Subject: Bench station for robot-run chemistry

Hello,

We are a service company that prepares samples in clients' laboratories, and we build our own equipment. We need a bench station at which our robot arm can pipette, weigh, and open and close vials unattended. We would build five a year.

The arm reaches 850 mm and parks anywhere along the front of the bench. Its two-finger gripper opens to 106 mm and must stay as it is. We also keep our calibrated hand pipettes, 0.1 to 1 mL and 1 to 10 mL, up to 41 mm across below the grip. Their plungers travel 16 mm to the first stop and 5 mm further to blow out, with up to 49 N. Their tip ejectors need 40 N over 8 mm, and fitting a tip takes 30 N. Our technicians must be able to take a pipette out for calibration with hand tools.

Vials are 35 x 82 mm, with 33 mm caps turned at up to 1.2 N m, sometimes with wet glass. The gripper may press 20 N on a vial. We want at least six vials on the bench, brought and taken away in lots by the arm, two open at once, and at least 15 tips of each size. The balance is 212 x 317 x 93 mm with a pan 128 mm square.

The station has 1.9 x 0.9 m of bench and 750 mm of height. Two people carry it in, so keep it under 20 kg with the balance. It runs from our 12 V, 25 A supply and should draw no more than 60 W in work. Rooms are at up to 25 °C, and samples are water-based.

A stop button must cut the station's drives and stop the arm through its two-channel input (M12, four poles), to ISO 10218-1, category 3, PL d. Releasing it must restart nothing.

Parts should cost about €4,500 a station, without arm, balance and pipettes.

Regards,
Field Equipment

The designer's answer:

## Three motions the gripper lacks

The gripper can grasp, carry and turn. It can't press a plunger, shed a tip, or hold a vial while it turns the cap. Two pipettes with two motions each, and two vials open at once, make six driven axes. The loads are 49 N on a plunger, 40 N on an ejector, 1.2 N m on a cap, 30 N on a tip rack and 20 N on a vial.

## Where to put those motions

| Question | Chosen | Alternative | Why it loses |
|---|---|---|---|
| Pipettes | A powered jig round each, carried by the gripper | Pipettes fixed to a stand, with vials brought to them | Tip racks, beakers and the balance would have to come to the nozzle too |
| Base | Slotted aluminium profile, 30 x 30 | 5 mm aluminium plate under the whole station | 1.67 x 0.77 x 0.005 m x 2,700 = 17 kg; a 5 kg balance takes it over 20 kg |
| Plunger drive | Cam that comes to rest at each stop | 25 mm lever on the servo | Holding 49 N at the second stop takes about 1.1 N m, over the servo's lasting 0.82 N m; a cam at rest takes almost none |
| Vial clamp | Turning plate with a spiral edge | Plain arm of 41 mm | 1.2 N m / 0.041 m = 29 N, half of what the spiral gives |

## Docks above the tips, vials at the far end

The stand is on the left, the balance in the middle and the vial rails on the right. The docks sit above and behind the tip racks, which saves bench width. Each jig leans back 9° against its dock's rear wall. A fitted 10 mL tip then ends 9 mm behind the rack's tall part, above its rear flange; at 12° it would hit the tall part.

Nineteen sawn lengths and 23 bought brackets make the frames. Slots let every unit be moved along its rail.

The handle's neck is 30 mm wide and the carrier's grip 32 mm, so both suit the gripper. Each dock's 45 mm gap passes the 41 mm pipette.

## One servo for six axes

A bus servo with controller and absolute encoder inside saves separate drives and sensors, which serves the cost aim. It gives 0.82 N m lasting and 4.1 N m at stall. Its output bearing takes 40 N at 10 mm from the horn, or 400 N mm.

- **Plunger cam:** it rises 8.2 mm a radian and reaches 47 mm radius. With friction 0.3 it needs 49 x (8.2 + 0.3 x 47) = 1.1 N m. The load acts 3.5 mm from the horn: 172 N mm. But 49 N is itself above the rated 40 N, so the cam needs a support on its free side, or the servo's maker must confirm the load, before the bearing's life is tested.
- **Ejector pusher:** 40 N x 34 mm = 1.4 N m. The load acts 9 mm from the horn: 360 N mm, close to the limit.
- **Clamp plate:** limited to 0.7 A, or 1.2 N m, while a cap is turned.

All three exceed the lasting torque, but for half a minute at most, and stay near a third of stall.

## Holding a vial against its own cap

The plate rises 40 mm over 260°, or 8.8 mm a radian. It meets a 35 mm vial at 41 mm radius and presses with 1.2 / (0.0088 + 0.3 x 0.041) = 57 N. It closes clockwise, so a vial being uncapped drags it tighter, to an estimated 120 N at 1.5 N m.

Even 57 N acting 12.5 mm above the horn makes 710 N mm, too much for the servo. A 25 x 37 x 7 ball bearing in the tower takes that side load, but its middle sits 8 mm lower: 456 N mm, or 960 N mm at 120 N, are left for bearing and servo to share. The servo's part must be worked out before release; above 400 N mm the tower needs a second bearing.

The vial is pushed into a V of two claws. The left one has a rubber strip for tightening; the right one stays bare, so that the V lets go. The servo's cut-out is set to 50 °C, because the PLA around it softens at 55 °C.

## Leads that follow the jigs

A loose lead would sweep the tips and beakers. Each jig's lead therefore runs to a spring reel on the right post. Four turns at 65 mm diameter hold 817 mm; the farthest place should draw about 700 mm. The 2.5 N spring pull becomes about 5 N over the fairlead (friction 0.3, 130° of wrap).

## Stopping station and arm together

Two contacts in the stop button feed a bought two-channel safety relay. Two relay paths switch the servo rails, each carrying 3 x 2.3 = 6.9 A at stall against a rating of 8 A. The other two stop the arm. A separate reset button must be pressed before anything restarts.

## Pieces for five stations a year

No mould or casting tool pays at five or ten of a shape a year, so the shaped pieces are printed.

| Pieces | Material | Process | What it asks of the shape |
|---|---|---|---|
| Frame members | Aluminium 6063-T6, black anodised | Sawn | Square ends, no machining |
| Casings, handles | PLA | Filament printing | Layers along servo tab, spine and pull |
| Cams, pushers, clamp plates | PLA, solid | Filament printing | Working edges upright |
| Docks, clamp bases, claws | PLA | Filament printing | Support under floors and flanges; gripping faces upright |
| Racks, seats, plates, carriers, pan adapter, boxes, lids | PLA | Filament printing | A flat face or edge to stand on |
| Reel brackets | PA12 | Nylon powder printing, tumbled | No support marks where the lead rubs |
| Hub board | FR4 | Etched, soldered | A fused socket for each servo |

Servos, relay, buttons, reels, bearings, brackets and screws are bought.

## Building it and getting back in

The frames come first, with nuts slid in before the ends are closed off. In each jig the upper servo, cam and handle go onto the right casing. The pipette is laid in, and the left casing, carrying the ejector servo, closes over it with four M3 screws. Those four screws, and the ejector servo's plug, release the pipette again.

Each clamp servo goes in from below. The plate bearing's glue sets with the plate screwed on, which lines it up with the horn. The relay box is bolted on empty, since its arm socket would block the driver.

## Check against the brief

- **Bench space and height:** met; about 1,674 x 770 mm and 642 mm high. A jig that lifts a 10 mL tip clear of its neighbours reaches 183 + 254 + 264 = 701 mm.
- **Mass:** met by estimate; 15 kg against 20 kg, of which profile and balance are 5.6 + 4.9 = 10.5 kg.
- **Reach:** to be tested. From an arm axis 250 mm in front of the balance and midway between the outer pick points, the farthest vial's cap is 807 mm away in plan. That leaves 267 mm for height difference.
- **Gripper and pipettes kept:** met; neck 30 mm, carrier grip 32 mm, caps 33 mm, all under the 106 mm opening.
- **Tips and vials:** met; 20 tips of each size, eight vials in two carriers, two clamps.
- **Balance:** met; a printed adapter fits over the 128 mm pan with 0.5 mm of play at each side and keeps a vial in its middle.
- **Plunger and ejector:** torque met for single strokes; 1.1 and 1.4 N m against 4.1 N m at stall. The cam servo's bearing, at 49 N against 40 N, stays open. Heat in rapid repetition and wear of the cam servo's bearing are to be tested.
- **Fitting a tip:** to be tested. At the front row 30 N acts 84 mm ahead of the support's edge, so each of two M6 screws takes only 84 N. But it also acts 53 mm ahead of the left rack foot, which isn't clamped to the bench; the brackets to the rest of the stand must hold that 1.6 N m, or the foot must reach 53 mm farther forward.
- **Push on a vial:** to be tested. 20 N puts only 1.3 MPa on the clamp's flange and about 8 MPa on the carrier stand's. But it also tries to roll the rail forward with up to 2.7 N m, and a single bracket at the rail's end resists that. If the rail turns, it needs a second one on its front side.
- **Cap torque:** to be tested. Tightening should hold 1.5 N m wet, but that estimate relies on the vial wedging into the V. The clamp servo's part of the plate's side load is still to be worked out.
- **Supply and power:** 12 V met for servos and relay; six stalled servos draw 13.8 A of the 25 A. The balance has its own adapter, which isn't in the sum below; whether that suits is to be asked of the buyer. With all six axes working, the servos draw about 2 x (0.62 + 0.79 + 0.7) = 4.2 A; at 12 V, with 2.5 W for the relay, that is about 53 W; to be tested.
- **Stop:** the circuit has two channels and a separate reset; category 3 and PL d are to be worked out to ISO 13849-1 from the parts' failure data, then validated on the finished station.
- **Room and samples:** to be tested at 25 °C, since every servo sits against PLA. Water-based samples do no harm if kept off the servos, which are unsealed. PLA must be kept from strong solvents.
- **Pipette removal:** met; four screws and a plug.
- **Five a year:** met; no piece needs a dedicated mould.
- **Cost:** not costed, so €4,500 isn't shown; the parts list must be priced before release. Printing, sawn profile and one servo type serve it.

Further weak spots: the nozzles have only 0.6 mm (small) and 0.55 mm (large) to each side in a tip's mouth, so each jig must be gripped the same way every time. The leads stay clear only on taught paths. The servos have no brakes, so the clamps' hold after a stop is to be tested.

design.py (build123d, millimetres) builds the pieces and their assembly, and ends with product, the parts list, where each made piece names the folder of its shop programs. Its other words: bodies: what moves as one, the first standing still; joins: how the copies of a body hold; joints: a tree, each at 0 in the pose drawn; stops: copies that meet at the end of a range; couples: gears, screws, belts and cables; followers: pushed along until they touch; springs: their two ends; cables: drawn only; order: each copy with the way it comes from, and how far; show: about six seconds of the product at work; stands: false if it is held, hung or bolted down; mounted: what a wall, door or bench holds; beside: lies by the product; yearly: how many are made in a year; spec: the ratings, loads, sizes and flows of such a product; drives: what moves each axis; tools: tool points with their payload. Part 1 of 3:

FILE: design.py
"""Bench station for robot-run chemistry: two pipetting jigs on a stand, two tip racks, a balance, two vial clamps and two carriers."""
import math

from build123d import *


ADD, CUT = Mode.ADD, Mode.SUBTRACT
X, Y, Z = Vector(1, 0, 0), Vector(0, 1, 0), Vector(0, 0, 1)

# Screws: clearance hole and counterbore; brass inserts; pilot of the tapping screws
M2_HOLE, M25_HOLE, M3_HOLE, M6_HOLE = (2.4, 4.3), (2.9, 5.0), (3.4, 6.2), (6.6, 13)
INSERT_D, INSERT_L, INSERT_HOLE_L = 4.0, 6, 7.5
TAPPING_PILOT = 2.3
FLANGE = 5  # under every M6 head
WASHER = (12, 6.4, 1.6)  # ISO 7089 M6, under every M6 head on a print
SLOT_PIN_D, SLOT_PIN_L, SLOT_PIN_IN = 8, 12, 7  # ISO 2338; two key each dock and rack to the slot
SERVO_GRIP = 3  # under every head that draws a print onto a servo

# Extrusion 30 x 30, slot 8, for M6 slot nuts
PROFILE, PROFILE_R, PROFILE_BORE, PROFILE_VOID, PROFILE_VOID_AT = 30, 2, 6.8, 4, 11.6
HALF = PROFILE / 2
SLOT = [(4.1, 15), (4.1, 12.8), (8.25, 12.8), (8.25, 9.9), (4.35, 6)]
SLOT_NUT, SLOT_NUT_L = [(3.9, -0.6), (3.9, -2.2), (7.8, -2.2), (7.8, -4.6), (5.2, -7.2)], 14
BRACKET_L, BRACKET_W, BRACKET_WEB, BRACKET_SLOT = 30, 28, 3, (15, 20)

# Stand
RIGHT_X, LEFT_X, FOOT_X = -408, -764, -638
STAND_FRONT, STAND_REAR, FOOT_FRONT = 72, 632, 41
CROSS_YS, POST_Y, BEAM_TOP, BEAM_END = (322, 523), 183, 370, -300
LEFT_POST_Y = 285
MAST_X, MAST_Z, LEFT_ARM_X, SHORT_L = -417, 344, -565, 200
TIE_Y, LEG_L, FOOT_L = STAND_FRONT + HALF, 50, 100
CROSS_L, POST_L, BEAM_L = RIGHT_X - LEFT_X - PROFILE, BEAM_TOP - 2 * PROFILE, BEAM_END - LEFT_X - HALF
LONG_L, SIDE_L, FRONT_RAIL_L = STAND_REAR - STAND_FRONT, 500, 520
RACK_Z = 2 * PROFILE + LEG_L

# Bottle rails
RAIL_YS, RAIL_END, SIDE_FRONT = (54, 312), 668, -20
SEAT_X, FLAT_X, CLAMP_X, CARRIER_X = 172, 247, 386, 555

# Bus servo XM430-W350: horn axis along z, front face at z = 0
SERVO_W, SERVO_L, SERVO_D, SERVO_NOSE, SERVO_CORNER = 28.5, 46.5, 34, 11.25, 2.5
SERVO_SIDE_YS, SERVO_SIDE_ZS, SERVO_TAP_L = (-4, -28), (-11, -23), 4
SERVO_CASE_SCREWS = [(x, y) for x in (-11, 11) for y in (8, -32)]
HORN_D, HORN_UP, HORN_PCD, HORN_PILOT, HORN_HOLES = 20.5, 2, 16, 8, 8
SOCKET_X, SOCKET_Y, PLUG_W, PLUG_L, PLUG_H, PLUG_OUT, PLUG_TIGHT = 10.5, -17, 3.8, 9.5, 6.5, 1.5, 0.06  # JST EH, three poles

# Pipetting jig: z along the pipette, 0 under the block. It leans back in its dock.
JIG_XS, JIG_Y, JIG_LEAN = (-498, -343), 130, 9  # a fitted 10 mL tip then ends 9 behind the rack
BLOCK_X, BLOCK_Y, BLOCK_H, SEAT_PLAY = 33, 25, 67, 0.15
CASING_SCREWS = [(y, z) for y in (-20.5, 20.5) for z in (16, 56)]
DOWELS, DOWEL_D, DOWEL_L, DOWEL_IN, DOWEL_HOLES = [(-20.5, 40), (20.5, 36)], 4, 12, 7, (4.05, 4.1)  # ISO 2338; glued in the right casing, they locate the left one
FENCE_T, FENCE_H, FENCE_LIP, FENCE_PLAY = 2.5, 6, 1.2, 0.1  # the corner in which shelf and handle locate the cam's servo
CASING_GRIP, FRONT_HOLES, FRONT_HOLE_Z = 19.4, (-14.5, -4.5), 27
DOCK_PINS, DOCK_PIN_D, DOCK_PIN_H = [(-27.5, -10), (27.5, -10)], 6, 5
CAM_Z, CAM_SERVO_X, CAM_T = 158 + SERVO_W / 2, 6.5, 7
CAM_CLEAR, STROKE, BLOWOUT = 0.6, 16, 5
END_ROOM = 0.5  # cam and pusher end so far short of the pipette's own stops
CAM_FIRST, CAM_SECOND, CAM_RAMP = 131, 180, 14  # degrees; each stop's angle is taught on the pipette
SPINE_X, SPINE_YS, SHELF_T, DRIVER_D = 14.5, (7.5, 24.5), 19, 4
NECK_X, HEAD_X, FOOT_H, SLOT_TOP, SLOT_X, HEAD_Z, HEAD_T = 15, 33, 15.5, 223, -4, 241, 7
TAB_X, TAB_T, TAB_TOP = -20, 5.6, 108
EJECT_SERVO = (TAB_X - SERVO_W / 2, 6, 92 + SERVO_NOSE)
PUSHER_R, PUSHER_NOSE, PUSHER_HUB, PUSHER_L, PUSHER_T, PUSHER_SWING = 34, 4, 23.5, 12, 6, 35
MARKER_XS, MARKER_Y, MARKER_D = ((-22, 22), (-19, 7)), 14, 12
BAND_ZS, BAND_W, BAND_T, BAND_ROOM = (23, 59), 6, 2, 1.4  # sponge tape, squeezed 30%, centres the pipette
TIE_W, TIE_T, TIE_Z, TIE_POST = 2.5, 1, 92, 5  # the lead's strain relief behind the spine
# The lead leaves downward behind the block, clear of the barrel, through a boot that the casings' lugs trap
BOOT_Y, BOOT_D, BOOT_NECK, BOOT_TIP, BOOT_HEAD, BOOT_L, LUG_X, LUG_BACK, LUG_H = 33, 9, 7, 6.5, 3, 24, 3.5, 39, 6  # the driver for the shelf's rear screws passes beside the lug
SEAM = 0.4  # chamfer on each casing's front edge at the split

# Pipette, in the jig's coordinates
GRIP_FOOT, GRIP_COLLAR, GRIP_WAIST, GRIP_COLLAR_H, GRIP_WAIST_TOP, GRIP_TOP = 12, 26, 21, 8, 32, 118
GRIP_ROWS = [(GRIP_WAIST_TOP, 21, -10.5, 10.5), (48, 24, -14, 12), (BLOCK_H, 25.6, -16, 12.8), (92, 26, -16, 12.8), (GRIP_TOP - 7, 27, -17, 12.8)]  # z, width, front, back
BUTTON_D, BUTTON_H, ROD_D, LOCK_H, COUNTER_ZS = 18, 7, 4, 6, (69, 89)
BUTTON_TOP = GRIP_TOP + STROKE + BLOWOUT + END_ROOM + BUTTON_H
CAM_LOW = CAM_Z - BUTTON_TOP - CAM_CLEAR
BORE_LOW, BORE_HIGH, BORE_STEP, SPRING_FLOOR, SEAT_T, COLLAR_T = 17, 13, 80, 22, 4, 3
EJECT_TOP, EJECT_STROKE, EJECT_LIP, EJECT_SEAT = 108, 8, 9, -11
EJECT_BAR, EJECT_BAR_IN = (3, 14, 16), 6  # steel, 6 x 2: half width, front, back; its length in button and sleeve. 20 MPa at 40 N.
EJECT_BUTTON, EJECT_GUIDE_ZS, EJECT_ARM = (14, 10, 8), (82, 90), (4.5, 17.5, 8)  # the sleeve's arm: half width, back, height
PISTON_DS, PISTON_TOP, PISTON_PLAY = (9.1, 28.7), (10, -16), 0.1  # one stroke sweeps 1 mL or 10 mL, and the 1 or 3% by which the air cushion stretches
VENT_D, VENT_X = 2, 11  # the room behind the large piston breathes through its roof, under the ejector
# Greased lip seals, which drag 0.05 N a mm of rim at most: 1.4 N on the small piston, 4.5 N on the large one
SEAL_ROOM, SEAL_GROOVE, SEAL_LIP, SEAL_SQUEEZE, SEAL_ZS = 1.25, 2, 0.3, 0.2, (-13, PISTON_TOP[1] - 5)
# Springs: mean diameter, wire, turns, the two seats as fitted.
# Stroke springs, free 104 and 110: 5 and 10 N at the top, 8 and 15 N at the first stop. With the blow-out spring, free 80: 30 and 37 N at the second.
STROKE_SPRINGS = [(8.3, wire, 22, SPRING_FLOOR, BORE_STEP + STROKE) for wire in (0.7, 0.8)]
BLOWOUT_SPRING = (14.4, 1.2, 9, SPRING_FLOOR, BORE_STEP - SEAT_T)
EJECTOR_SPRING = (14.7, 0.9, 4, EJECT_SEAT, EJECT_LIP)  # free 30: 8 N at the end of its stroke
NOZZLE_ENDS = (-115, -96)

# Dock, in the jig's coordinates
DOCK_X, DOCK_FRONT, DOCK_FLOOR, DOCK_WALL_H, DOCK_BACK_H, DOCK_BACK_T, DOCK_GAP, DOCK_PLAY, DOCK_SCREW_X = 41, -28, 7, 24, 60, 7, 45, 0.5, 14
DOCK_SLOT_PIN_X, DOCK_GAP_BACK = 28, LUG_BACK + 2  # the gap runs on through the back wall, for lugs and lead
JIG_Z = BEAM_TOP + (POST_Y - HALF - JIG_Y) * math.tan(math.radians(JIG_LEAN)) + DOCK_FLOOR / math.cos(math.radians(JIG_LEAN))

# A spring reel on the post takes up each jig's lead. Its axis is z, and the lead leaves along y through the bracket's fairlead
REEL_D, REEL_W, REEL_WALL, REEL_HUB, REEL_OUTLET, REEL_TAP_L, REEL_SCREW_X = 76, 36, 2, 40, 8, 7, 12
DRUM_D, DRUM_RIM, DRUM_FLANGE, FIRST_TURN, REEL_TURNS, REEL_PITCH = 60, 71, 1.5, 6.5, 4, 5.2
THROAT_Y, THROAT_D, FLARE_R, FLARE_ENTRY, FLARE_ENDS, REEL_ARM_W = 50, 7, 15, 25, (100, 135), 26  # degrees that a flare runs back, and on (lower, upper)
LOWER_THROAT_Z, UPPER_THROAT, REEL_BOLTS_AT = 150, (176, 268), ((32, 52), (50, 70))  # upper: y, z; screws: along the post from each throat

# Tip racks
RACK_XS, RACK_W, RACK_FRONT, RACK_BACK, RACK_H, RACK_SCREW_X = (-576, -384), 126, -28, 80, 30, 30
RACK_R, RACK_EDGE, RACK_SLOT_PIN_X = 3, 1, 52
TIP_PITCH, TIP_COUNT, TIP_Y, TIP_HOLES = (24, 23), (5, 4), 23, (8.4, 16.6)
LARGE_TIP_L, USED_TIP_LEAN = 127, 38

# Vial clamp: z through the horn, 0 under the base. It slopes forward, so that a vial settles into the claws.
CLAMP_SLOPE, CLAMP_Z, CLAMP_SIDE, CLAMP_FRONT, CLAMP_BACK, CLAMP_FLOOR, CLAMP_TOP = 10, 22, 34, -72, 46, 27, 52
TOWER_X, TOWER_FRONT, TOWER_SCOOP, CLAMP_FLANGE_TOP, CLAMP_SCREW_X = 22, -31, (-43, 42), 42, 20  # the scoop: its y and diameter
# A ball bearing 6805 on a shoulder in the tower takes the plate's side load off the servo. The plate's hub passes through it and seats on the horn alone
BEARING_BORE, BEARING_D, BEARING_W, BEARING_RING, BEARING_SHOULDER, PLATE_HUB_L = 25, 37, 7, 28.8, 33, 10
PLUG_BAY = (-2, 35, 15)  # open to the right and below, for finger and thumb: from y, to y, height
CLAW_FACE, CLAW_TIP, CLAW_SCREWS, CLAW_GRIP = [(14, CLAMP_FRONT), (14, CLAMP_FRONT + 2), (20, -59), (20, -36)], -19, [(27.5, -54), (27.5, -38)], 19.4
TENON_AT, TENON, TENON_PLAY = (26.5, -65), (7, 8, 3), 0.1  # locates a claw and takes its thrust
PAD, PAD_SUNK = (10, 2), 1.5  # rubber strip in the left claw's face
CLAW_H = CLAMP_TOP + HORN_UP - CLAMP_FLOOR - 0.8  # just under the plate, so that the vial isn't tipped over the claws
PLATE_T, PLATE_SWING, PLATE_LOW, PLATE_HIGH = 5, 260, 23, 63
# The current limit, kept in the servo, is 0.7 A or 1.2 N m for the half minute of a cap: the plate then presses with 57 N.
# Before and after a cap it holds the vial at 0.2 A. The servo's own cut-out is set to 50 C, so that the PLA round it doesn't soften.
# Tightening rolls the vial along the pad into the V: it holds 1.9 N m dry (friction 0.8 on the pad, 0.3 on PLA) and 1.5 wet (0.5, 0.15).
# Loosening wedges the plate tighter, to about 120 N at 1.5 N m. The right claw is bare, so that the V lets go of the vial.
PLATE_SHUT = 116  # degrees, where it meets a vial of 35
PLATE_RETURN = [(184, 61.5), (196, 54), (212, 41), (240, 26.5)]  # angle, radius

# Carrier and its stand: y = 0 at the stand's rear lower edge. It slopes back, so that the carrier settles against the rear wall.
TRAY_SLOPE, TRAY_GAP, CASE_W, CASE_H, CASE_Y, CASE_Z = 15, 5, 124, 44, -73, 8
POCKET_D, POCKET_PITCH, POCKET_DEPTH, POCKET_CHAMFER = 37, 70, 27, 2
HANDLE_ROOT, HANDLE_GRIP, TONGUE, TONGUE_SCREW_YS = (54, 24), (32, 44), (22, 34, 8.4), (10, 25)  # tongue
HANDLE_RISE, TONGUE_GRIP = 7, 4.4
TRAY_W, TRAY_FRONT, TRAY_WALL_H, TRAY_LIP_H, TRAY_FLANGE_W, TRAY_SCREW_X, TRAY_PLAY = 149, -152, 24, 13, 164, 72, 0.5
TRAY_LEAD_IN = (4, 12)  # on the rear wall
VIAL_D, VIAL_H, VIAL_NECK, CAP_D, CAP_H, CAP_TOP = 35, 82, 28, 33, 15, 2

# Round seat, flat plate, marker plate
PAD_W, PAD_BACK, PAD_SCREW_X, SEAT_FRONT, SEAT_RING_Y, SEAT_RING, FLAT_L = 53, 17, 16, -59, -32, (51, 36, 45, 11), 51
MARKER_PLATE, MARKER_PLATE_Y, MARKER_PLATE_SCREW_Y = (-38, 19, 70), 401, 18

# Balance: y = 0 at its front
BALANCE_W, BALANCE_L, BALANCE_H, BALANCE_R, DECK_Z, SEAM_Z, BALANCE_FOOT = 212, 317, 93, 14, 74, 11, 5
BALANCE_BOW = 1400  # radius of its front
SHOULDER, FLOOR_PLATE, FLOOR_PLATE_Y, PLINTH_RIM = [(108, 63), (BALANCE_L - 12, 72)], (186, 166), 8, 2  # the deck is a plinth on the sloping top
PANEL_AT, PANEL_SLOPE, PAN, PAN_Y = (0, 7, 22), 26.5, 128, 177
KEY_X, KEY_PITCH, KEY_Y, DISPLAY, DISPLAY_AT, LEVEL_AT = -64, 28.4, 12, (156, 37), (6, 43), (-87, 40)
ADAPTER_ARM, ADAPTER_T, ADAPTER_LIP, ADAPTER_RING = 52, 4, (5.5, 6), (58, 42, 50, 13)

# Beakers
BEAKER_AT, BEAKER_H, BEAKER_FOOT, BEAKER_RIM, BEAKER_WALL, LIQUID_H = ((-210, 110), (-203, 241)), 118, 46, 51, 2, 36
SPOUT_ROWS, SPOUT_FLANK, SPOUT_ROOT = [(BEAKER_H - 30, -27, 20), (BEAKER_H, -50, 13)], 38, -25  # z, x and radius of its lip; degrees; x

# Hub behind the rear cross member: y = 0 on that member
HUB_X, HUB_W, HUB_L, HUB_H, HUB_WALL, HUB_END, HUB_EAR, LID_T = -545, 128, 74, 40, 3, 8, 18, 3
BOARD_W, BOARD_L, BOARD_T, BOARD_R, BOARD_AT, BOARD_HOLES = 84, 64, 1.6, 2, (-12, 37, 10), (76, 56)
BUS_PITCH, BUS_Y, ADAPTER_SOCKET, LINK_SOCKET, INLET_X = 11.5, -27, (37, -6), (0, -6.5), 12
BUS_SOCKETS = [((k - 2.5) * BUS_PITCH, BUS_Y) for k in range(6)]  # one for each servo
BUS_ADAPTER, BUS_ADAPTER_X = (18, 48, 15), 44
LID_SCREWS = [(x * (HUB_W - HUB_END) / 2, y) for x in (-1, 1) for y in (8, HUB_L - 8)]
GROMMET_D, GROMMET_LIP, LINK_GROMMET_D, LINK_HOLE_Z = 9, 1.5, 12, 30
WIRE_D, CORD_D, EH_PITCH = 1.4, 5, 2.5  # a wire; a sheathed lead of six; JST EH
LINK_WIRE_D, LINK_D, VH_PITCH, VH_H = 1.9, 7.5, 3.96, 16.5  # the same for 0.75 mm2, between hub and safety relay; JST VH

# Relay box outside the left rail: x = 0 on that rail, y = 0 at its own front
RELAY_BOX_Y, RELAY_BOX_W, RELAY_BOX_L, RELAY_BOX_H, RELAY_PORT_PITCH, RELAY_PLAY = 400, 137, 156, 26, 32, 0.3
RELAY_W, RELAY_L, RELAY_T, RELAY_POLE_PITCH = 99, 114.5, 22.5, 5  # a module for DIN rail 35, lying on its side
RELAY_TIERS = [(RELAY_W / 2, 80, 88), (36, 95, 102)]  # contacts, then inputs: half width, the terminals' y, the tier's end
SOCKET_DEPTH = 13

# Stop box at the station's front right corner: x = 0 on the side rail, y = 0 at its own back
STOP_Y, STOP_W, STOP_L, STOP_H, BOX_BOSS, STOP_EAR, STOP_SCREW_YS, STOP_LEAD_Z = -10, 60, 100, 44, 9, 52, (14, 40), 12
STOP_AT, STOP_BUSH, STOP_HEAD, STOP_DEPTH = (STOP_W / 2, STOP_W / 2 - STOP_L), 16, 40, 26
RESET_AT, RESET_DEPTH = (STOP_W / 2, -24), 20


def frame(origin, z=Z, x=None):
    """A place with its z along the given way."""
    return Plane(origin=origin, x_dir=x or (Y if abs(Vector(z).X) > 0.9 else X), z_dir=z).location


def block(x0, x1, y0, y1, z0, z1, mode=ADD):
    with Locations(((x0 + x1) / 2, (y0 + y1) / 2, (z0 + z1) / 2)):
        Box(abs(x1 - x0), abs(y1 - y0), abs(z1 - z0), mode=mode)


def rod(d, z0, z1, places=(Location(),), mode=ADD):
    """A cylinder from z0 to z1 along the z of each place."""
    with Locations(*[p * Pos(0, 0, (z0 + z1) / 2) for p in places]):
        Cylinder(d / 2, abs(z1 - z0), mode=mode)


def cone(d0, d1, z0, z1, places=(Location(),), mode=ADD):
    with Locations(*[p * Pos(0, 0, (z0 + z1) / 2) for p in places]):
        Cone(d0 / 2, d1 / 2, z1 - z0, mode=mode)


def screw_holes(size, seats, grip, sunk=0):
    """A clearance hole under each screw's seat and a counterbore over it."""
    rod(size[0], -grip, 0, seats, CUT)
    if sunk:
        rod(size[1], 0, sunk, seats, CUT)


def outline(points, plane=Plane.XY):
    with BuildSketch(plane) as sketch:
        with BuildLine():
            Polyline(*points, close=True)
        make_face()
    return sketch.sketch


def turned(points, mode=ADD):
    """A (radius, z) outline revolved about z."""
    revolve(outline(points, Plane.XZ), Axis.Z, mode=mode)


def both_sides(points):
    return points + [(-u, v) for u, v in reversed(points)]


def polar(r, degrees):
    return r * math.cos(math.radians(degrees)), r * math.sin(math.radians(degrees))


def grid(pitch, count=(2, 2)):
    return [((i - (count[0] - 1) / 2) * pitch[0], (j - (count[1] - 1) / 2) * pitch[1]) for j in range(count[1]) for i in range(count[0])]


# Seats of the screws, each in the coordinates of its unit
HORN = Pos(0, 0, HORN_UP)
HORN_SEATS = [Pos(*polar(HORN_PCD / 2, 360 * k / HORN_HOLES), SERVO_GRIP) for k in range(HORN_HOLES)]
SIDE_SEATS = {s: [frame((s * (SERVO_W / 2 + SERVO_GRIP), y, z), s * X) for y in SERVO_SIDE_YS for z in SERVO_SIDE_ZS] for s in (-1, 1)}
SOCKETS = {s: frame((s * SOCKET_X, SOCKET_Y, -SERVO_D), -Z) for s in (-1, 1)}
CAM_SERVO = frame((CAM_SERVO_X, 0, CAM_Z), -X, -Z)
PUSH_SERVO = frame(EJECT_SERVO, Y, -X)
CLAMP_SERVO = frame((0, 0, CLAMP_TOP - PLATE_HUB_L), Z, -X)
SHELF_SEATS, HANDLE_SEATS = [CAM_SERVO * p for p in SIDE_SEATS[1]], [CAM_SERVO * p for p in SIDE_SEATS[-1]]
TAB_SEATS, TOWER_SEATS = [PUSH_SERVO * p for p in SIDE_SEATS[-1]], [CLAMP_SERVO * p for p in SIDE_SEATS[-1]]
CASING_SEATS = [frame((-CASING_GRIP, y, z), -X) for y, z in CASING_SCREWS]
CASING_INSERTS = [frame((0, y, z), -X) for y, z in CASING_SCREWS]
DOWEL_PLACES = {s: [frame((0, y, z), s * X) for y, z in DOWELS] for s in (-1, 1)}
DOCK_SLOT_PINS, RACK_SLOT_PINS = [Pos(s * DOCK_SLOT_PIN_X) for s in (-1, 1)], [Pos(s * RACK_SLOT_PIN_X, TIE_Y) for s in (-1, 1)]
CLAW_INSERTS = [Pos(s * x, y, CLAMP_FLOOR) for s in (-1, 1) for x, y in CLAW_SCREWS]
TONGUE_INSERTS = [frame((0, y - CASE_W / 2, TONGUE[2]), -Z) for y in TONGUE_SCREW_YS]
# Each sloped unit as it lies on its extrusion: x = 0 in its middle, y = 0 over the slot, z = 0 on the bench
JIG_ON_BEAM = Pos(0, JIG_Y - POST_Y, JIG_Z) * Rot(-JIG_LEAN, 0, 0)
CLAMP_ON_RAIL = Pos(0, -HALF, CLAMP_Z) * Rot(CLAMP_SLOPE, 0, 0) * Pos(0, -CLAMP_BACK, 0)
TRAY_ON_RAIL = Pos(0, -HALF - TRAY_GAP, 0) * Rot(-TRAY_SLOPE, 0, 0)
PANEL = Plane(origin=PANEL_AT, x_dir=X, z_dir=(0, -math.sin(math.radians(PANEL_SLOPE)), math.cos(math.radians(PANEL_SLOPE))))


# ---------------------------------------------------------------- frame
def profile_section():
    with BuildSketch() as section:
        RectangleRounded(PROFILE, PROFILE, PROFILE_R)
        with PolarLocations(0, 4):
            Polygon(*both_sides(SLOT)[::-1], align=None, mode=CUT)
        Circle(PROFILE_BORE / 2, mode=CUT)
        with GridLocations(2 * PROFILE_VOID_AT, 2 * PROFILE_VOID_AT, 2, 2):
            Circle(PROFILE_VOID / 2, mode=CUT)
    return section.sketch


def extrusion(length):
    with BuildPart() as p:
        extrude(profile_section(), length)
    return p.part


def make_long_rail():
    return extrusion(LONG_L)


def make_front_rail():
    return extrusion(FRONT_RAIL_L)


def make_side_rail():
    return extrusion(SIDE_L)


def make_beam():
    return extrusion(BEAM_L)


def make_cross_member():
    return extrusion(CROSS_L)


def make_post():
    return extrusion(POST_L)


def make_short_member():
    return extrusion(SHORT_L)


def make_rack_foot():
    return extrusion(FOOT_L)


def make_rack_leg():
    return extrusion(LEG_L)


def make_corner_bracket():
    """Legs along x and z, with a web on each side."""
    with BuildPart() as p:
        extrude(outline([(0, 0), (BRACKET_L, 0), (BRACKET_L, FLANGE), (FLANGE, BRACKET_L), (0, BRACKET_L)], Plane.XZ), BRACKET_W / 2, both=True)
        block(FLANGE, BRACKET_L, BRACKET_WEB - BRACKET_W / 2, BRACKET_W / 2 - BRACKET_WEB, FLANGE, BRACKET_L, CUT)
        with BuildSketch(Plane.XY, Plane(origin=(0, 0, 0), x_dir=Z, z_dir=X)):
            with Locations((sum(BRACKET_SLOT) / 2, 0)):
                SlotCenterToCenter(BRACKET_SLOT[1] - BRACKET_SLOT[0], M6_HOLE[0])
        extrude(amount=FLANGE, mode=CUT)
    return p.part


def make_slot_nut():
    """z = 0 is the extrusion's face, x runs along the slot."""
    with BuildPart() as p:
        extrude(outline(both_sides(SLOT_NUT), Plane.YZ), SLOT_NUT_L / 2, both=True)
        rod(6, -HALF, 0, mode=CUT)
    return p.part


# ---------------------------------------------------------------- standard parts
def cap_screw(d, length):
    """ISO 4762."""
    head, key = {2: (3.8, 1.5), 2.5: (4.5, 2), 3: (5.5, 2.5), 6: (10, 5)}[d]
    with BuildPart() as p:
        turned([(0, -length), (0.4 * d, -length), (d / 2, 0.1 * d - length), (d / 2, 0), (head / 2, 0), (head / 2, 0.9 * d), (0.45 * head, d), (0, d)])
        with BuildSketch(Plane.XY.offset(d)):
            RegularPolygon(key / 2, 6, major_radius=False)
        extrude(amount=-0.55 * d, mode=CUT)
    return p.part


def make_tapping_screw():
    with BuildPart() as p:
        turned([(0, -9.5), (0.3, -9.5), (1.45, -7.2), (1.45, 0), (2.75, 0), (2.75, 1.4), (1.8, 2.4), (0, 2.4)])
        block(-1.4, 1.4, -0.35, 0.35, 1, 2.4, CUT)
        block(-0.35, 0.35, -1.4, 1.4, 1, 2.4, CUT)
    return p.part


def sleeve(outer, inner, length):
    with BuildPart() as p:
        rod(outer, 0, length)
        rod(inner, 0, length, mode=CUT)
    return p.part


def make_insert():
    return sleeve(INSERT_D, 3, -INSERT_L)


def make_print_washer():
    return sleeve(*WASHER)


def dowel(d, length):
    """ISO 2338."""
    with BuildPart() as p:
        rod(d, 0, length)
        chamfer(p.edges().filter_by(GeomType.CIRCLE), 0.1 * d)
    return p.part


def slot_pin_holes(places):
    rod(SLOT_PIN_D + 0.1, 0, SLOT_PIN_IN, places, CUT)
    cone(SLOT_PIN_D + 1.1, SLOT_PIN_D + 0.1, 0, 0.5, places, CUT)


def make_bearing_inner_ring():
    return sleeve(BEARING_RING, BEARING_BORE, BEARING_W)


def make_bearing_outer_ring():
    """With its balls and shields."""
    with BuildPart() as p:
        rod(BEARING_D, 0, BEARING_W)
        rod(BEARING_RING + 0.1, 0, BEARING_W, mode=CUT)
        for z in (0, BEARING_W - 0.3):
            rod(BEARING_SHOULDER, z, z + 0.3, mode=CUT)
    return p.part


def cable_tie(width, length):
    """Drawn tight round that section, with its head toward +x."""
    with BuildPart() as p:
        Box(width + 2 * TIE_T, length + 2 * TIE_T, TIE_W)
        Box(width, length, TIE_W, mode=CUT)
        head = width / 2 + TIE_T
        block(head, head + 2.5, -2, 2, -TIE_W / 2, TIE_W / 2)
        block(head, head + 2.5, -TIE_T / 2 - 0.3, TIE_T / 2 + 0.3, 0.5 - TIE_W / 2, TIE_W / 2 - 0.5, CUT)
    return p.part


def make_jig_cable_tie():
    return cable_tie(TIE_POST + CORD_D, TIE_POST)


def make_hub_cable_tie():
    """A collar on the lead that stops against the grommet."""
    return cable_tie(CORD_D, CORD_D)


def make_link_cable_tie():
    return cable_tie(LINK_D, LINK_D)


def make_marker_base():
    with BuildPart() as p:
        turned([(0, 0), (7.5, 0), (7.5, 1), (2, 3.5), (1.5, 3.5), (1.5, 7), (0, 7)])
    return p.part


def make_marker_sphere():
    with BuildPart() as p:
        with Locations((0, 0, 4 + MARKER_D / 2)):
            Sphere(MARKER_D / 2)
        rod(3, 0, 7, mode=CUT)
    return p.part


# ---------------------------------------------------------------- servo
def make_servo_case():
    with BuildPart() as p:
        block(-SERVO_W / 2, SERVO_W / 2, SERVO_NOSE - SERVO_L, SERVO_NOSE, -SERVO_D, 0)
        chamfer(p.edges().filter_by(Axis.Z), SERVO_CORNER / 2)
        # seams between front, middle and back cover
        with BuildSketch(Plane.XY.offset(-7), Plane.XY.offset(-27)):
            with Locations((0, SERVO_NOSE - SERVO_L / 2)):
                Rectangle(SERVO_W + 2, SERVO_L + 2)
                RectangleRounded(SERVO_W - 0.6, SERVO_L - 0.6, SERVO_CORNER, mode=CUT)
        extrude(amount=0.4, mode=CUT)
        # room for the horn and its shaft
        rod(HORN_D + 0.6, -HORN_UP, 0, mode=CUT)
        rod(HORN_PILOT + 0.06, -10, 0, mode=CUT)
        rod(2.5, -SERVO_GRIP - SERVO_TAP_L, -SERVO_GRIP, SIDE_SEATS[1] + SIDE_SEATS[-1], CUT)
        rod(4.6, -SERVO_D, 2.5 - SERVO_D, [Pos(*at) for at in SERVO_CASE_SCREWS], CUT)
        # two keyed bus sockets, the round cover opposite the horn, and the lamp's window
        for s in (-1, 1):
            x = s * SOCKET_X
            block(x - PLUG_W / 2, x + PLUG_W / 2, SOCKET_Y - PLUG_L / 2, SOCKET_Y + PLUG_L / 2, -SERVO_D, PLUG_H - PLUG_OUT - SERVO_D, CUT)
            block(x - PLUG_W / 2 - 0.8, x, SOCKET_Y - 2, SOCKET_Y + 2, -SERVO_D, PLUG_H - PLUG_OUT - SERVO_D, CUT)
        rod(HORN_D - 2, -SERVO_D, 0.5 - SERVO_D, mode=CUT)
        block(-2, 2, SERVO_NOSE - 1, SERVO_NOSE, -22, -17, CUT)
    return p.part


def make_servo_horn():
    with BuildPart() as p:
        rod(HORN_D, -HORN_UP, HORN_UP)
        rod(HORN_PILOT, -9.5, 2 * HORN_UP)
        chamfer(p.edges().group_by(Axis.Z)[-1], 0.3)
        # the head of its centre screw
        rod(5.6, HORN_UP, 2 * HORN_UP, mode=CUT)
        rod(4.6, HORN_UP, 2 * HORN_UP)
        with BuildSketch(Plane.XY.offset(2 * HORN_UP)):
            RegularPolygon(1, 6, major_radius=False)
        extrude(amount=-1.5, mode=CUT)
        rod(2, -SERVO_GRIP - HORN_UP, -SERVO_GRIP + HORN_UP, HORN_SEATS, CUT)
    return p.part


def make_servo_case_screw():
    with BuildPart() as p:
        rod(4, 0.2, 2.5)
        block(-1.2, 1.2, -0.3, 0.3, 0, 1.2, CUT)
        block(-0.3, 0.3, -1.2, 1.2, 0, 1.2, CUT)
    return p.part


def make_servo_lamp():
    with BuildPart() as p:
        block(-2, 2, SERVO_NOSE - 1, SERVO_NOSE, -22, -17)
    return p.part


def make_bus_plug():
    """z = 0 at the socket's mouth."""
    with BuildPart() as p:
        half = (PLUG_L + PLUG_TIGHT) / 2
        block(-PLUG_W / 2, PLUG_W / 2, -half, half, PLUG_OUT - PLUG_H, PLUG_OUT)
        block(-PLUG_W / 2 - 0.7, 0, -1.8, 1.8, PLUG_OUT - PLUG_H, PLUG_OUT)
    return p.part


def horn_holes(thickness, play=0.3):
    """The horn's face: pilot 8, eight M2 on a 16 circle."""
    rod(HORN_PILOT + play, 0, thickness, mode=CUT)
    cone(HORN_PILOT + play + 1, HORN_PILOT + play, 0, 0.5, mode=CUT)
    screw_holes(M2_HOLE, HORN_SEATS, SERVO_GRIP, thickness)


# ---------------------------------------------------------------- pipette
def grip_section(z, width, front, back, grow=0.0):
    with BuildSketch(Plane.XY.offset(z)) as section:
        with Locations((0, (front + back) / 2)):
            RectangleRounded(width + 2 * grow, back - front + 2 * grow, 10 + grow)
    return section.sketch


def grip_skin(grow=0.0):
    """The grip's outside above its collar, or the room that stands so far off it."""
    with BuildPart(mode=Mode.PRIVATE) as p:
        loft([grip_section(*row, grow) for row in GRIP_ROWS])
        rod(GRIP_WAIST + 2 * grow, GRIP_FOOT + GRIP_COLLAR_H, GRIP_WAIST_TOP)
    return p.part


def grip_slice(z, height, grow):
    with BuildPart(mode=Mode.PRIVATE) as p:
        add(grip_skin(grow))
        block(-BLOCK_X, BLOCK_X, -BLOCK_Y, BLOCK_Y, z, z + height, Mode.INTERSECT)
    return p.part


def band(z):
    with BuildPart() as p:
        add(grip_slice(z, BAND_W, BAND_T))
        add(grip_skin(), mode=CUT)
        block(-5, 5, 0, BLOCK_Y, z, z + BAND_W, CUT)  # open for the ejector's bar
    return p.part


def make_lower_band():
    return band(BAND_ZS[0])


def make_upper_band():
    return band(BAND_ZS[1])


def make_pipette_grip():
    with BuildPart() as p:
        add(grip_skin())
        rod(GRIP_COLLAR, GRIP_FOOT, GRIP_FOOT + GRIP_COLLAR_H)
        # head with the finger hook
        with BuildSketch(Plane.YZ.shift_origin((0, 0, GRIP_TOP))):
            with BuildLine():
                Polyline((13, -9), (13, 0), (-18, 0))
                Spline((-18, 0), (-32, -1.5), (-42, -6), tangents=[(-1, 0), (-1, -0.7)])
                Line((-42, -6), (-40.5, -9))
                Spline((-40.5, -9), (-28, -6), (-17, -13))
                Polyline((-17, -13), (-12, -9), (13, -9))
            make_face()
        hook = extrude(amount=16, both=True, mode=Mode.PRIVATE)
        add(hook & extrude(grip_section(GRIP_TOP - 18, 27.6, -43, 13), 20, mode=Mode.PRIVATE))
        # the guide of the ejector's bar
        half, front, back = EJECT_BAR
        block(-half - 2, half + 2, BORE_HIGH / 2, back + 2, *EJECT_GUIDE_ZS)
        block(-half - 0.1, half + 0.1, front - 0.1, back + 0.1, *EJECT_GUIDE_ZS, CUT)
        rod(BORE_LOW, GRIP_FOOT, BORE_STEP, mode=CUT)
        rod(BORE_HIGH, BORE_STEP, BORE_STEP + STROKE + COLLAR_T, mode=CUT)
        rod(ROD_D + 0.1, BORE_STEP, GRIP_TOP, mode=CUT)
        block(-3.5, 3.5, -20, -13.5, *COUNTER_ZS, CUT)  # window of the volume counter
    return p.part


def make_pipette_counter():
    with BuildPart() as p:
        block(-3.5, 3.5, -15, -13.5, *COUNTER_ZS)
    return p.part


def make_pipette_lock_ring():
    with BuildPart() as p:
        rod(25, GRIP_TOP, GRIP_TOP + LOCK_H)
        chamfer(p.edges().group_by(Axis.Z)[-1], 1)
        rod(BUTTON_D + 0.6, GRIP_TOP, GRIP_TOP + LOCK_H, mode=CUT)
    return p.part


def make_pipette_button():
    with BuildPart() as p:
        rod(BUTTON_D, BUTTON_TOP - BUTTON_H, BUTTON_TOP)
        chamfer(p.edges().group_by(Axis.Z)[-1], 0.3)
        rod(ROD_D, BUTTON_TOP - BUTTON_H, BUTTON_TOP - 2, mode=CUT)
    return p.part


def plunger(size):
    """Rod, stop collar and piston."""
    with BuildPart() as p:
        top = PISTON_TOP[size]
        rod(ROD_D, top, BUTTON_TOP - 2)
        rod(BORE_HIGH - 1, BORE_STEP + STROKE, BORE_STEP + STROKE + COLLAR_T)
        rod(PISTON_DS[size] - PISTON_PLAY, top - (28, 10)[size], top)
        if size:
            with BuildSketch(Plane.XZ):
                with Locations((PISTON_DS[1] / 2, SEAL_ZS[1])):
                    Rectangle(2 * SEAL_ROOM, SEAL_GROOVE)
            revolve(axis=Axis.Z, mode=CUT)
    return p.part


def make_small_plunger():
    return plunger(0)


def make_large_plunger():
    return plunger(1)


def lip_seal(running, outward):
    """A ring in its groove, with two thin lips on the face of that diameter, one for suction and one for pressure."""
    half, root = SEAL_GROOVE / 2, 0.5 - SEAL_ROOM
    section = both_sides([(0, root + 0.3), (half - SEAL_LIP, SEAL_SQUEEZE), (half, SEAL_SQUEEZE), (SEAL_LIP + 0.1, root), (half - 0.1, root), (half - 0.1, -SEAL_ROOM)])[:-1]
    with BuildPart() as p:
        turned([(running / 2 + outward * r, z) for z, r in section])
    return p.part


def make_small_piston_seal():
    """Stands in the cylinder's wall."""
    return lip_seal(PISTON_DS[0] - PISTON_PLAY, -1)


def make_large_piston_seal():
    """Rides in the piston's groove."""
    return lip_seal(PISTON_DS[1], 1)


NOZZLE_HEAD = [(ROD_D / 2 + 0.1, SPRING_FLOOR), (BORE_LOW / 2, SPRING_FLOOR), (BORE_LOW / 2, GRIP_FOOT), (5.5, GRIP_FOOT),
               (5.5, EJECT_LIP - EJECT_STROKE - END_ROOM), (6.3, EJECT_LIP - EJECT_STROKE - END_ROOM), (6.3, EJECT_SEAT), (8, EJECT_SEAT)]


def make_small_nozzle_shaft():
    with BuildPart() as p:
        end, bore = NOZZLE_ENDS[0], PISTON_DS[0] / 2
        turned(NOZZLE_HEAD + [(8, -15), (5.9, -15), (5.9, -40.5), (4.3, -43), (3.8, end + 10), (3.2, end), (1.2, end), (1.2, -41.5), (bore, -40), (bore, 11), (ROD_D / 2 + 0.1, 11)])
        rod(PISTON_DS[0] - PISTON_PLAY + 2 * SEAL_ROOM, SEAL_ZS[0] - SEAL_GROOVE / 2, SEAL_ZS[0] + SEAL_GROOVE / 2, mode=CUT)
    return p.part


def make_large_nozzle_shaft():
    with BuildPart() as p:
        end, bore = NOZZLE_ENDS[1], PISTON_DS[1] / 2
        turned(NOZZLE_HEAD + [(8, -12.5), (16.5, -12.5), (16.5, -62), (7.6, -71), (7.6, end + 13), (7, end), (4, end), (4, -69), (bore, -58), (bore, -15), (ROD_D / 2 + 0.1, -15)])
        rod(VENT_D, PISTON_TOP[1], EJECT_SEAT, [Pos(VENT_X)], CUT)
    return p.part


def ejector_bar(mode=ADD):
    half, front, back = EJECT_BAR
    block(-half, half, front, back, GRIP_FOOT - EJECT_BAR_IN, EJECT_TOP - EJECT_BUTTON[2] + EJECT_BAR_IN, mode)


def make_ejector_bar():
    with BuildPart() as p:
        ejector_bar()
    return p.part


def make_ejector_button():
    with BuildPart() as p:
        width, length, height = EJECT_BUTTON
        with BuildSketch(Plane.XY.offset(EJECT_TOP)):
            with Locations((0, EJECT_BAR[1] - 0.8 + length / 2)):
                RectangleRounded(width, length, 3)
        extrude(amount=-height)
        ejector_bar(CUT)
    return p.part


def ejector(skirt):
    """The sleeve, with the arm that holds the bar."""
    with BuildPart() as p:
        half, back, height = EJECT_ARM
        block(-half, half, 0, back, GRIP_FOOT - height, GRIP_FOOT)
        rod(17, GRIP_FOOT - height, GRIP_FOOT, mode=CUT)
        turned([(8.25, EJECT_LIP), (5.6, EJECT_LIP), (5.6, GRIP_FOOT), (9.5, GRIP_FOOT)] + skirt)
        ejector_bar(CUT)
    return p.part


def make_small_ejector():
    return ejector([(9.5, -15), (7.4, -21), (7.4, -45), (6, -47), (5.3, -105), (4.2, -105), (4.6, -46), (6.2, -43), (6.2, -19), (8.25, -16)])


def make_large_ejector():
    return ejector([(9.5, -1), (19, -1), (20.5, -2.5), (20.5, -10.5), (20, -11), (20.5, -11.5), (20.3, -69), (19, -77), (16, -82), (7.8, -82), (7.8, -79), (15, -79), (18.3, -68), (18.3, -3.5), (8.25, -3.5)])


def make_blowout_seat():
    return sleeve(BORE_LOW - 0.1, 10, SEAT_T)


def coil(d, wire, turns, low, high):
    with BuildPart() as p:
        height = high - low - wire
        with BuildLine():
            path = Helix(height / turns, height, d / 2, center=(0, 0, low + wire / 2))
        with BuildSketch(Plane(origin=path @ 0, z_dir=path % 0)):
            Circle(wire / 2)
        sweep(is_frenet=True)
    return p.part


def make_small_stroke_spring():
    return coil(*STROKE_SPRINGS[0])


def make_large_stroke_spring():
    return coil(*STROKE_SPRINGS[1])


def make_blowout_spring():
    return coil(*BLOWOUT_SPRING)


def make_ejector_spring():
    return coil(*EJECTOR_SPRING)


# ---------------------------------------------------------------- pipetting jig
def casing_block(side):
    """One half of the block, with the seat that traps the pipette's collar and takes the thrust of fitting a tip."""
    plan = [(SEAM, -BLOCK_Y), (BLOCK_X, -BLOCK_Y), (BLOCK_X, BLOCK_Y), (0, BLOCK_Y), (0, SEAM - BLOCK_Y)]
    lug = [(0, BLOCK_Y), (LUG_X + LUG_BACK - BLOCK_Y, BLOCK_Y), (LUG_X, LUG_BACK), (0, LUG_BACK)]
    for points, height in ((plan, BLOCK_H), (lug, LUG_H)):
        extrude(outline([(side * x, y) for x, y in points][::side]), height, dir=Z)
    rod(BOOT_NECK, 0, LUG_H, [Pos(0, BOOT_Y)], CUT)
    collar, collar_top = GRIP_COLLAR / 2 + SEAT_PLAY, GRIP_FOOT + GRIP_COLLAR_H + SEAT_PLAY
    turned([(0, 0), (10.25, 0), (10.25, GRIP_FOOT), (collar, GRIP_FOOT), (collar, collar_top), (0, collar_top)], CUT)
    add(grip_skin(0.5), mode=CUT)
    for z in BAND_ZS:
        add(grip_slice(z - 0.4, BAND_W + 0.8, BAND_ROOM), mode=CUT)
    block(-EJECT_BAR[0] - 0.6, EJECT_BAR[0] + 0.6, 0, EJECT_BAR[2] + 0.6, 0, BLOCK_H, CUT)
    block(-EJECT_ARM[0] - 0.6, EJECT_ARM[0] + 0.6, 0, EJECT_ARM[1] + 0.6, 0, GRIP_FOOT + 0.4, CUT)
    pins = [Pos(*at) for at in DOCK_PINS]
    rod(DOCK_PIN_D + 0.6, 0, DOCK_PIN_H + 1, pins, CUT)
    cone(DOCK_PIN_D + 2, DOCK_PIN_D + 0.6, 0, 0.7, pins, CUT)
    hole = DOWEL_HOLES[side < 0]
    rod(hole, 0, DOWEL_IN, DOWEL_PLACES[side], CUT)
    cone(hole, 0, DOWEL_IN, DOWEL_IN + 0.3 * hole, DOWEL_PLACES[side], CUT)
    cone(hole + 0.6, hole, 0, 0.3, DOWEL_PLACES[side], CUT)


def make_left_casing():
    with BuildPart() as p:
        casing_block(-1)
        block(TAB_X, TAB_X + TAB_T, -BLOCK_Y, EJECT_SERVO[1], BLOCK_H, TAB_TOP)
        screw_holes(M25_HOLE, TAB_SEATS, SERVO_GRIP, TAB_T - SERVO_GRIP)
        screw_holes(M3_HOLE, CASING_SEATS, CASING_GRIP, BLOCK_X)
        rod(4, -6, 0, [frame((x, -BLOCK_Y, FRONT_HOLE_Z), -Y) for x in FRONT_HOLES], CUT)
    return p.part


def make_right_casing():
    with BuildPart() as p:
        casing_block(1)
        shelf = CAM_Z - SERVO_W / 2
        tail = SERVO_L - SERVO_NOSE
        block(CAM_SERVO_X, BLOCK_X, -SERVO_NOSE, tail, shelf - SHELF_T, shelf)
        # the fence behind the servo, and a web across its corner that stops the servo's face
        fence = [(tail, shelf - SHELF_T), (tail + FENCE_T, shelf - SHELF_T), (tail + FENCE_T, shelf + FENCE_H), (tail + 0.6, shelf + FENCE_H), (tail, shelf + FENCE_H - 0.6)]
        extrude(outline(fence, Plane.YZ.offset(CAM_SERVO_X)), BLOCK_X - CAM_SERVO_X, dir=X)
        web = [(tail - FENCE_H, shelf), (tail - FENCE_H, shelf - FENCE_T), (tail + FENCE_T, shelf - FENCE_T), *fence[2:4]]
        extrude(outline(web, Plane.YZ.offset(CAM_SERVO_X)), FENCE_LIP, dir=-X)
        block(SPINE_X, BLOCK_X, *SPINE_YS, BLOCK_H, shelf - SHELF_T)
        rod(BUTTON_D + 2, shelf - SHELF_T, BUTTON_TOP + 1.5, mode=CUT)
        screw_holes(M25_HOLE, SHELF_SEATS, SERVO_GRIP, SHELF_T - SERVO_GRIP)
        # a tunnel round the spine's rear corner for the cable tie
        with BuildSketch(Plane.XY.offset(TIE_Z)):
            with Locations((BLOCK_X, SPINE_YS[1])):
                Rectangle(*[2 * (TIE_POST + TIE_T + 0.6)] * 2)
                Rectangle(2 * TIE_POST, 2 * TIE_POST, mode=CUT)
        extrude(amount=TIE_W / 2 + 0.4, both=True, mode=CUT)
        # two teardrop ways for the driver
        with BuildSketch():
            with Locations(*[(seat.position.X, seat.position.Y) for seat in SHELF_SEATS[:2]]):
                Circle(DRIVER_D / 2)
                Polygon((0, 0), polar(DRIVER_D / 2, 135), (-DRIVER_D / math.sqrt(2), 0), polar(DRIVER_D / 2, 225), align=None)
        extrude(amount=BLOCK_H, mode=CUT)
        rod(INSERT_D, -INSERT_HOLE_L, 0, CASING_INSERTS, CUT)
    return p.part

def make_jig_handle():
    with BuildPart() as p:
        low, top = CAM_Z + SERVO_W / 2, HEAD_Z + HEAD_T
        foot = low + FOOT_H
        front = [(CAM_SERVO_X, low), (BLOCK_X, low), (BLOCK_X, foot), (NECK_X, foot), (NECK_X, HEAD_Z), (HEAD_X, HEAD_Z), (HEAD_X, top),
                 (-HEAD_X, top), (-HEAD_X, HEAD_Z), (-NECK_X, HEAD_Z), (-NECK_X, foot), (SLOT_X, foot), (SLOT_X, SLOT_TOP), (CAM_SERVO_X, SLOT_TOP)]
        extrude(outline(front, Plane.XZ.offset(SERVO_NOSE)), SERVO_L + FENCE_T, dir=Y)
        # fences behind the servo and along its face
        tail = SERVO_L - SERVO_NOSE
        block(CAM_SERVO_X, BLOCK_X, tail + FENCE_PLAY, tail + FENCE_T, low - FENCE_T, low)
        block(CAM_SERVO_X - FENCE_LIP, CAM_SERVO_X, HORN_D / 2, tail + FENCE_T, low - FENCE_T, low + FENCE_H)
        chamfer(p.edges().group_by(Axis.Z)[0].filter_by(lambda e: abs(e.center().Y - tail - FENCE_PLAY) < 0.01 or abs(e.center().X - CAM_SERVO_X) < 0.01), 0.3)
        screw_holes(M25_HOLE, HANDLE_SEATS, SERVO_GRIP, top - low)
    return p.part


def cam_lift(angle):
    """Lift and its rate a radian: an even rise to each stop, eased at both ends."""
    lift = rate = 0
    for start, end, rise in ((0, CAM_FIRST, STROKE + CAM_CLEAR), (CAM_FIRST, CAM_SECOND, BLOWOUT)):
        a, span = min(max(angle - start, 0), end - start), end - start
        even, into, out = rise / (span - CAM_RAMP), min(a, CAM_RAMP), max(a - span + CAM_RAMP, 0)
        lift += even * (into**2 / (2 * CAM_RAMP) + a - into - out**2 / (2 * CAM_RAMP))
        rate += math.degrees(even * (into - out) / CAM_RAMP)
    if angle > CAM_SECOND:
        back = math.radians(angle - CAM_SECOND) * 180 / (360 - CAM_SECOND)
        lift, rate = lift * (1 + math.cos(back)) / 2, -lift * math.sin(back) / 2
    return lift, rate


def make_plunger_cam():
    """z = 0 on the horn, x toward the button."""
    edge = []
    for angle in range(0, 360, 6):
        lift, rate = cam_lift(angle)
        edge.append(Vector(CAM_LOW + lift, rate).rotate(Axis.Z, angle))
    with BuildPart() as p:
        with BuildSketch():
            with BuildLine():
                Spline(*edge, periodic=True)
            make_face()
        extrude(amount=CAM_T)
        horn_holes(CAM_T)
    return p.part


PUSHER_END = math.degrees(math.asin((EJECT_TOP - EJECT_STROKE + PUSHER_NOSE - EJECT_SERVO[2]) / PUSHER_R))


def make_ejector_pusher():
    """z = 0 on the horn, -x toward the pipette, y up."""
    with BuildPart() as p:
        rod(PUSHER_HUB, 0, PUSHER_L)
        with BuildSketch(Plane.XY.offset(PUSHER_L)):
            with Locations(Rot(0, 0, -PUSHER_END - PUSHER_SWING)):
                Polygon((0, -7), (0, 11), (-PUSHER_R + 4, 8), (-PUSHER_R - 2, 3), (-PUSHER_R, 0), (-PUSHER_R + 10, 1), align=None)
                with Locations((-PUSHER_R, 0)):
                    Circle(PUSHER_NOSE)
        extrude(amount=-PUSHER_T)
        horn_holes(PUSHER_L)
    return p.part


def make_dock():
    """z = 0 on the beam, y = 0 over its slot."""
    with BuildPart() as p:
        jig = Plane(Pos(0, 0, -BEAM_TOP) * JIG_ON_BEAM)
        front, side = jig.location * Plane.XZ.offset(-DOCK_FRONT).location, jig.location * Plane.YZ.location
        inner, back = BLOCK_X + DOCK_PLAY, BLOCK_Y
        section = [(DOCK_X, -DOCK_FLOOR), (DOCK_X, DOCK_WALL_H), (DOCK_X - 3, DOCK_WALL_H), (inner, DOCK_WALL_H - 7), (inner, 0)]
        extrude(outline(both_sides(section), Plane(front)), 4 * PROFILE, dir=jig.y_dir)
        extrude(outline([(back, 0), (back + DOCK_BACK_T, 0), (back + DOCK_BACK_T, DOCK_BACK_H), (back + 3, DOCK_BACK_H), (back, DOCK_BACK_H - 8)], Plane(side)), DOCK_X, both=True)
        # the foot on the beam
        block(-DOCK_X, DOCK_X, -HALF, HALF, 0, DOCK_FLOOR)
        block(-DOCK_X, DOCK_X, -HALF, 4 * PROFILE, -PROFILE, 0, CUT)
        block(-DOCK_X, DOCK_X, HALF, 4 * PROFILE, 0, DOCK_BACK_H, CUT)
        # the gap for barrel and lead, open to the front and above
        with BuildSketch(jig.offset(-2 * DOCK_FLOOR)):
            with Locations((0, DOCK_GAP_BACK - DOCK_GAP)):
                RectangleRounded(DOCK_GAP, 2 * DOCK_GAP, 4)
        extrude(amount=2 * DOCK_BACK_H, mode=CUT)
        pins = [jig.location * Pos(*at) for at in DOCK_PINS]
        rod(DOCK_PIN_D, 0, DOCK_PIN_H - 2, pins)
        cone(DOCK_PIN_D, DOCK_PIN_D - 3, DOCK_PIN_H - 2, DOCK_PIN_H, pins)
        screw_holes(M6_HOLE, [Pos(s * DOCK_SCREW_X, 0, FLANGE) for s in (-1, 1)], FLANGE, DOCK_FLOOR)
        slot_pin_holes(DOCK_SLOT_PINS)
    return p.part


# ---------------------------------------------------------------- the jigs' leads
WOUND_R, FLARE_AT = (DRUM_D + CORD_D) / 2, THROAT_D / 2 + FLARE_R
REEL = Pos(0, 0, FLANGE)
THROAT = frame((WOUND_R, THROAT_Y, FLANGE + REEL_W / 2), Y)
REEL_PORT = frame((*polar(REEL_D / 2, 225), REEL_W / 2), (-1, -1, 0), Z)
REEL_SEATS = [frame((s * REEL_SCREW_X, 0, 0), -Z) for s in (-1, 1)]
REEL_EARS = [[(WOUND_R, THROAT_Y + far) for far in REEL_BOLTS_AT[0]], [(WOUND_R - far, THROAT_Y + UPPER_THROAT[0] - POST_Y) for far in REEL_BOLTS_AT[1]]]


def make_lead_boot():
    """z = 0 under the lugs."""
    with BuildPart() as p:
        bore, neck, r, top = CORD_D / 2, BOOT_NECK / 2, BOOT_D / 2, LUG_H + BOOT_HEAD
        turned([(bore, -BOOT_L), (BOOT_TIP / 2, -BOOT_L), (r, -2), (r, 0), (neck, 0), (neck, LUG_H), (r, LUG_H), (r, top), (bore, top)])
    return p.part


def make_reel_case():
    """Its hub holds the spring and the slip ring, which the fixed lead reaches from the port on the rim."""
    with BuildPart() as p:
        rod(REEL_D, 0, REEL_W)
        fillet(p.edges().group_by(Axis.Z)[-1], 1.5)
        rod(CORD_D + 4, -REEL_WALL, REEL_OUTLET, [REEL_PORT])
        rod(CORD_D, 2, REEL_OUTLET, [REEL_PORT], CUT)
        rod(REEL_D - 2 * REEL_WALL, REEL_WALL, REEL_W - REEL_WALL, mode=CUT)
        rod(REEL_HUB, 0, REEL_W)
        block(WOUND_R - THROAT_D / 2, WOUND_R + THROAT_D / 2, 0, REEL_D, REEL_WALL, REEL_W - REEL_WALL, CUT)
        rod(3, -REEL_TAP_L, 0, REEL_SEATS, CUT)
    return p.part


def make_reel_drum():
    with BuildPart() as p:
        bore, barrel, rim, low, high = REEL_HUB / 2 + 0.1, DRUM_D / 2, DRUM_RIM / 2, REEL_WALL + 0.2, REEL_W - REEL_WALL - 0.2
        turned([(bore, low), (rim, low), (rim, low + DRUM_FLANGE), (barrel, low + DRUM_FLANGE), (barrel, high - DRUM_FLANGE), (rim, high - DRUM_FLANGE), (rim, high), (bore, high)])
    return p.part


def flare(degrees, off=0):
    """Radius and height from the throat of a point so far round the flare, and so far off it."""
    inward, rise = polar(FLARE_R + off, degrees)
    return FLARE_AT - inward, rise


def fairlead(end):
    """A trumpet along z, whose flare runs on for that many degrees."""
    with BuildPart(mode=Mode.PRIVATE) as p:
        with BuildSketch(Plane.XZ):
            with BuildLine():
                entry, rim = flare(-FLARE_ENTRY), flare(end)
                ThreePointArc(entry, flare(0), rim)
                Polyline(rim, (rim[0], rim[1] - 4), (entry[0] + 5, entry[1]), entry)
            make_face()
        revolve(axis=Axis.Z)
    return p.part


def reel_bracket(k):
    """z = 0 on the post, the origin under the reel's axis."""
    with BuildPart() as p:
        near, far = REEL_EARS[k]
        knee = (WOUND_R, near[1] if k else THROAT_Y)
        with BuildSketch():
            Circle(REEL_HUB / 2)
            SlotArc(Edge.make_line((0, 0), knee), REEL_ARM_W)
            SlotArc(Edge.make_line(knee, far), REEL_ARM_W)
        extrude(amount=FLANGE)
        back = THROAT_Y + flare(-FLARE_ENTRY)[1]
        block(WOUND_R - 6, WOUND_R + 6, back, THROAT_Y + 4, 0, THROAT.position.Z - THROAT_D)
        add(THROAT * fairlead(FLARE_ENDS[k]))
        block(-REEL_D, REEL_D, 0, 2 * THROAT_Y, -FLARE_R, 0, CUT)
        screw_holes(M6_HOLE, [Pos(*at, FLANGE) for at in REEL_EARS[k]], FLANGE)
        screw_holes(M3_HOLE, REEL_SEATS, FLANGE)
    return p.part


def make_lower_reel_bracket():
    return reel_bracket(0)


def make_upper_reel_bracket():
    return reel_bracket(1)


# ---------------------------------------------------------------- tips
TIP_PLACES = [Pos(x, y + TIP_Y, RACK_H) for x, y in grid(TIP_PITCH, TIP_COUNT)]


def tip_rack(hole):
    with BuildPart() as p:
        block(-RACK_W / 2, RACK_W / 2, RACK_FRONT, RACK_BACK, 0, RACK_H)
        fillet(p.edges().filter_by(Axis.Z).group_by(Axis.Y)[0], RACK_R)
        chamfer(p.edges().group_by(Axis.Z)[-1], RACK_EDGE)
        block(-RACK_W / 2, RACK_W / 2, RACK_BACK, TIE_Y + HALF, 0, RACK_H / 2)  # flange
        rod(hole, -RACK_H, 0, TIP_PLACES, CUT)
        screw_holes(M6_HOLE, [Pos(s * RACK_SCREW_X, TIE_Y, FLANGE) for s in (-1, 1)], FLANGE, RACK_H)
        slot_pin_holes(RACK_SLOT_PINS)
    return p.part


def make_small_tip_rack():
    return tip_rack(TIP_HOLES[0])


def make_large_tip_rack():
    return tip_rack(TIP_HOLES[1])


def make_small_tip():
    """z = 0 under the collar."""
    with BuildPart() as p:
        turned([(3.8, 7), (4.9, 7), (4.9, 0), (4, 0), (3.7, -32), (0.7, -74), (0.35, -74), (3.1, -32), (3.3, 0)])
    return p.part


def make_large_tip():
    """Its cone seals on the nozzle with the rim 2 under the ejector."""
    with BuildPart() as p:
        turned([(7.55, 43), (10, 43), (10, 40), (9.4, 40), (9.2, 0), (8.1, 0), (7.4, -78), (1.3, -LARGE_TIP_L), (0.7, -LARGE_TIP_L), (6.6, -78), (7, 0), (7, 31)])
    return p.part
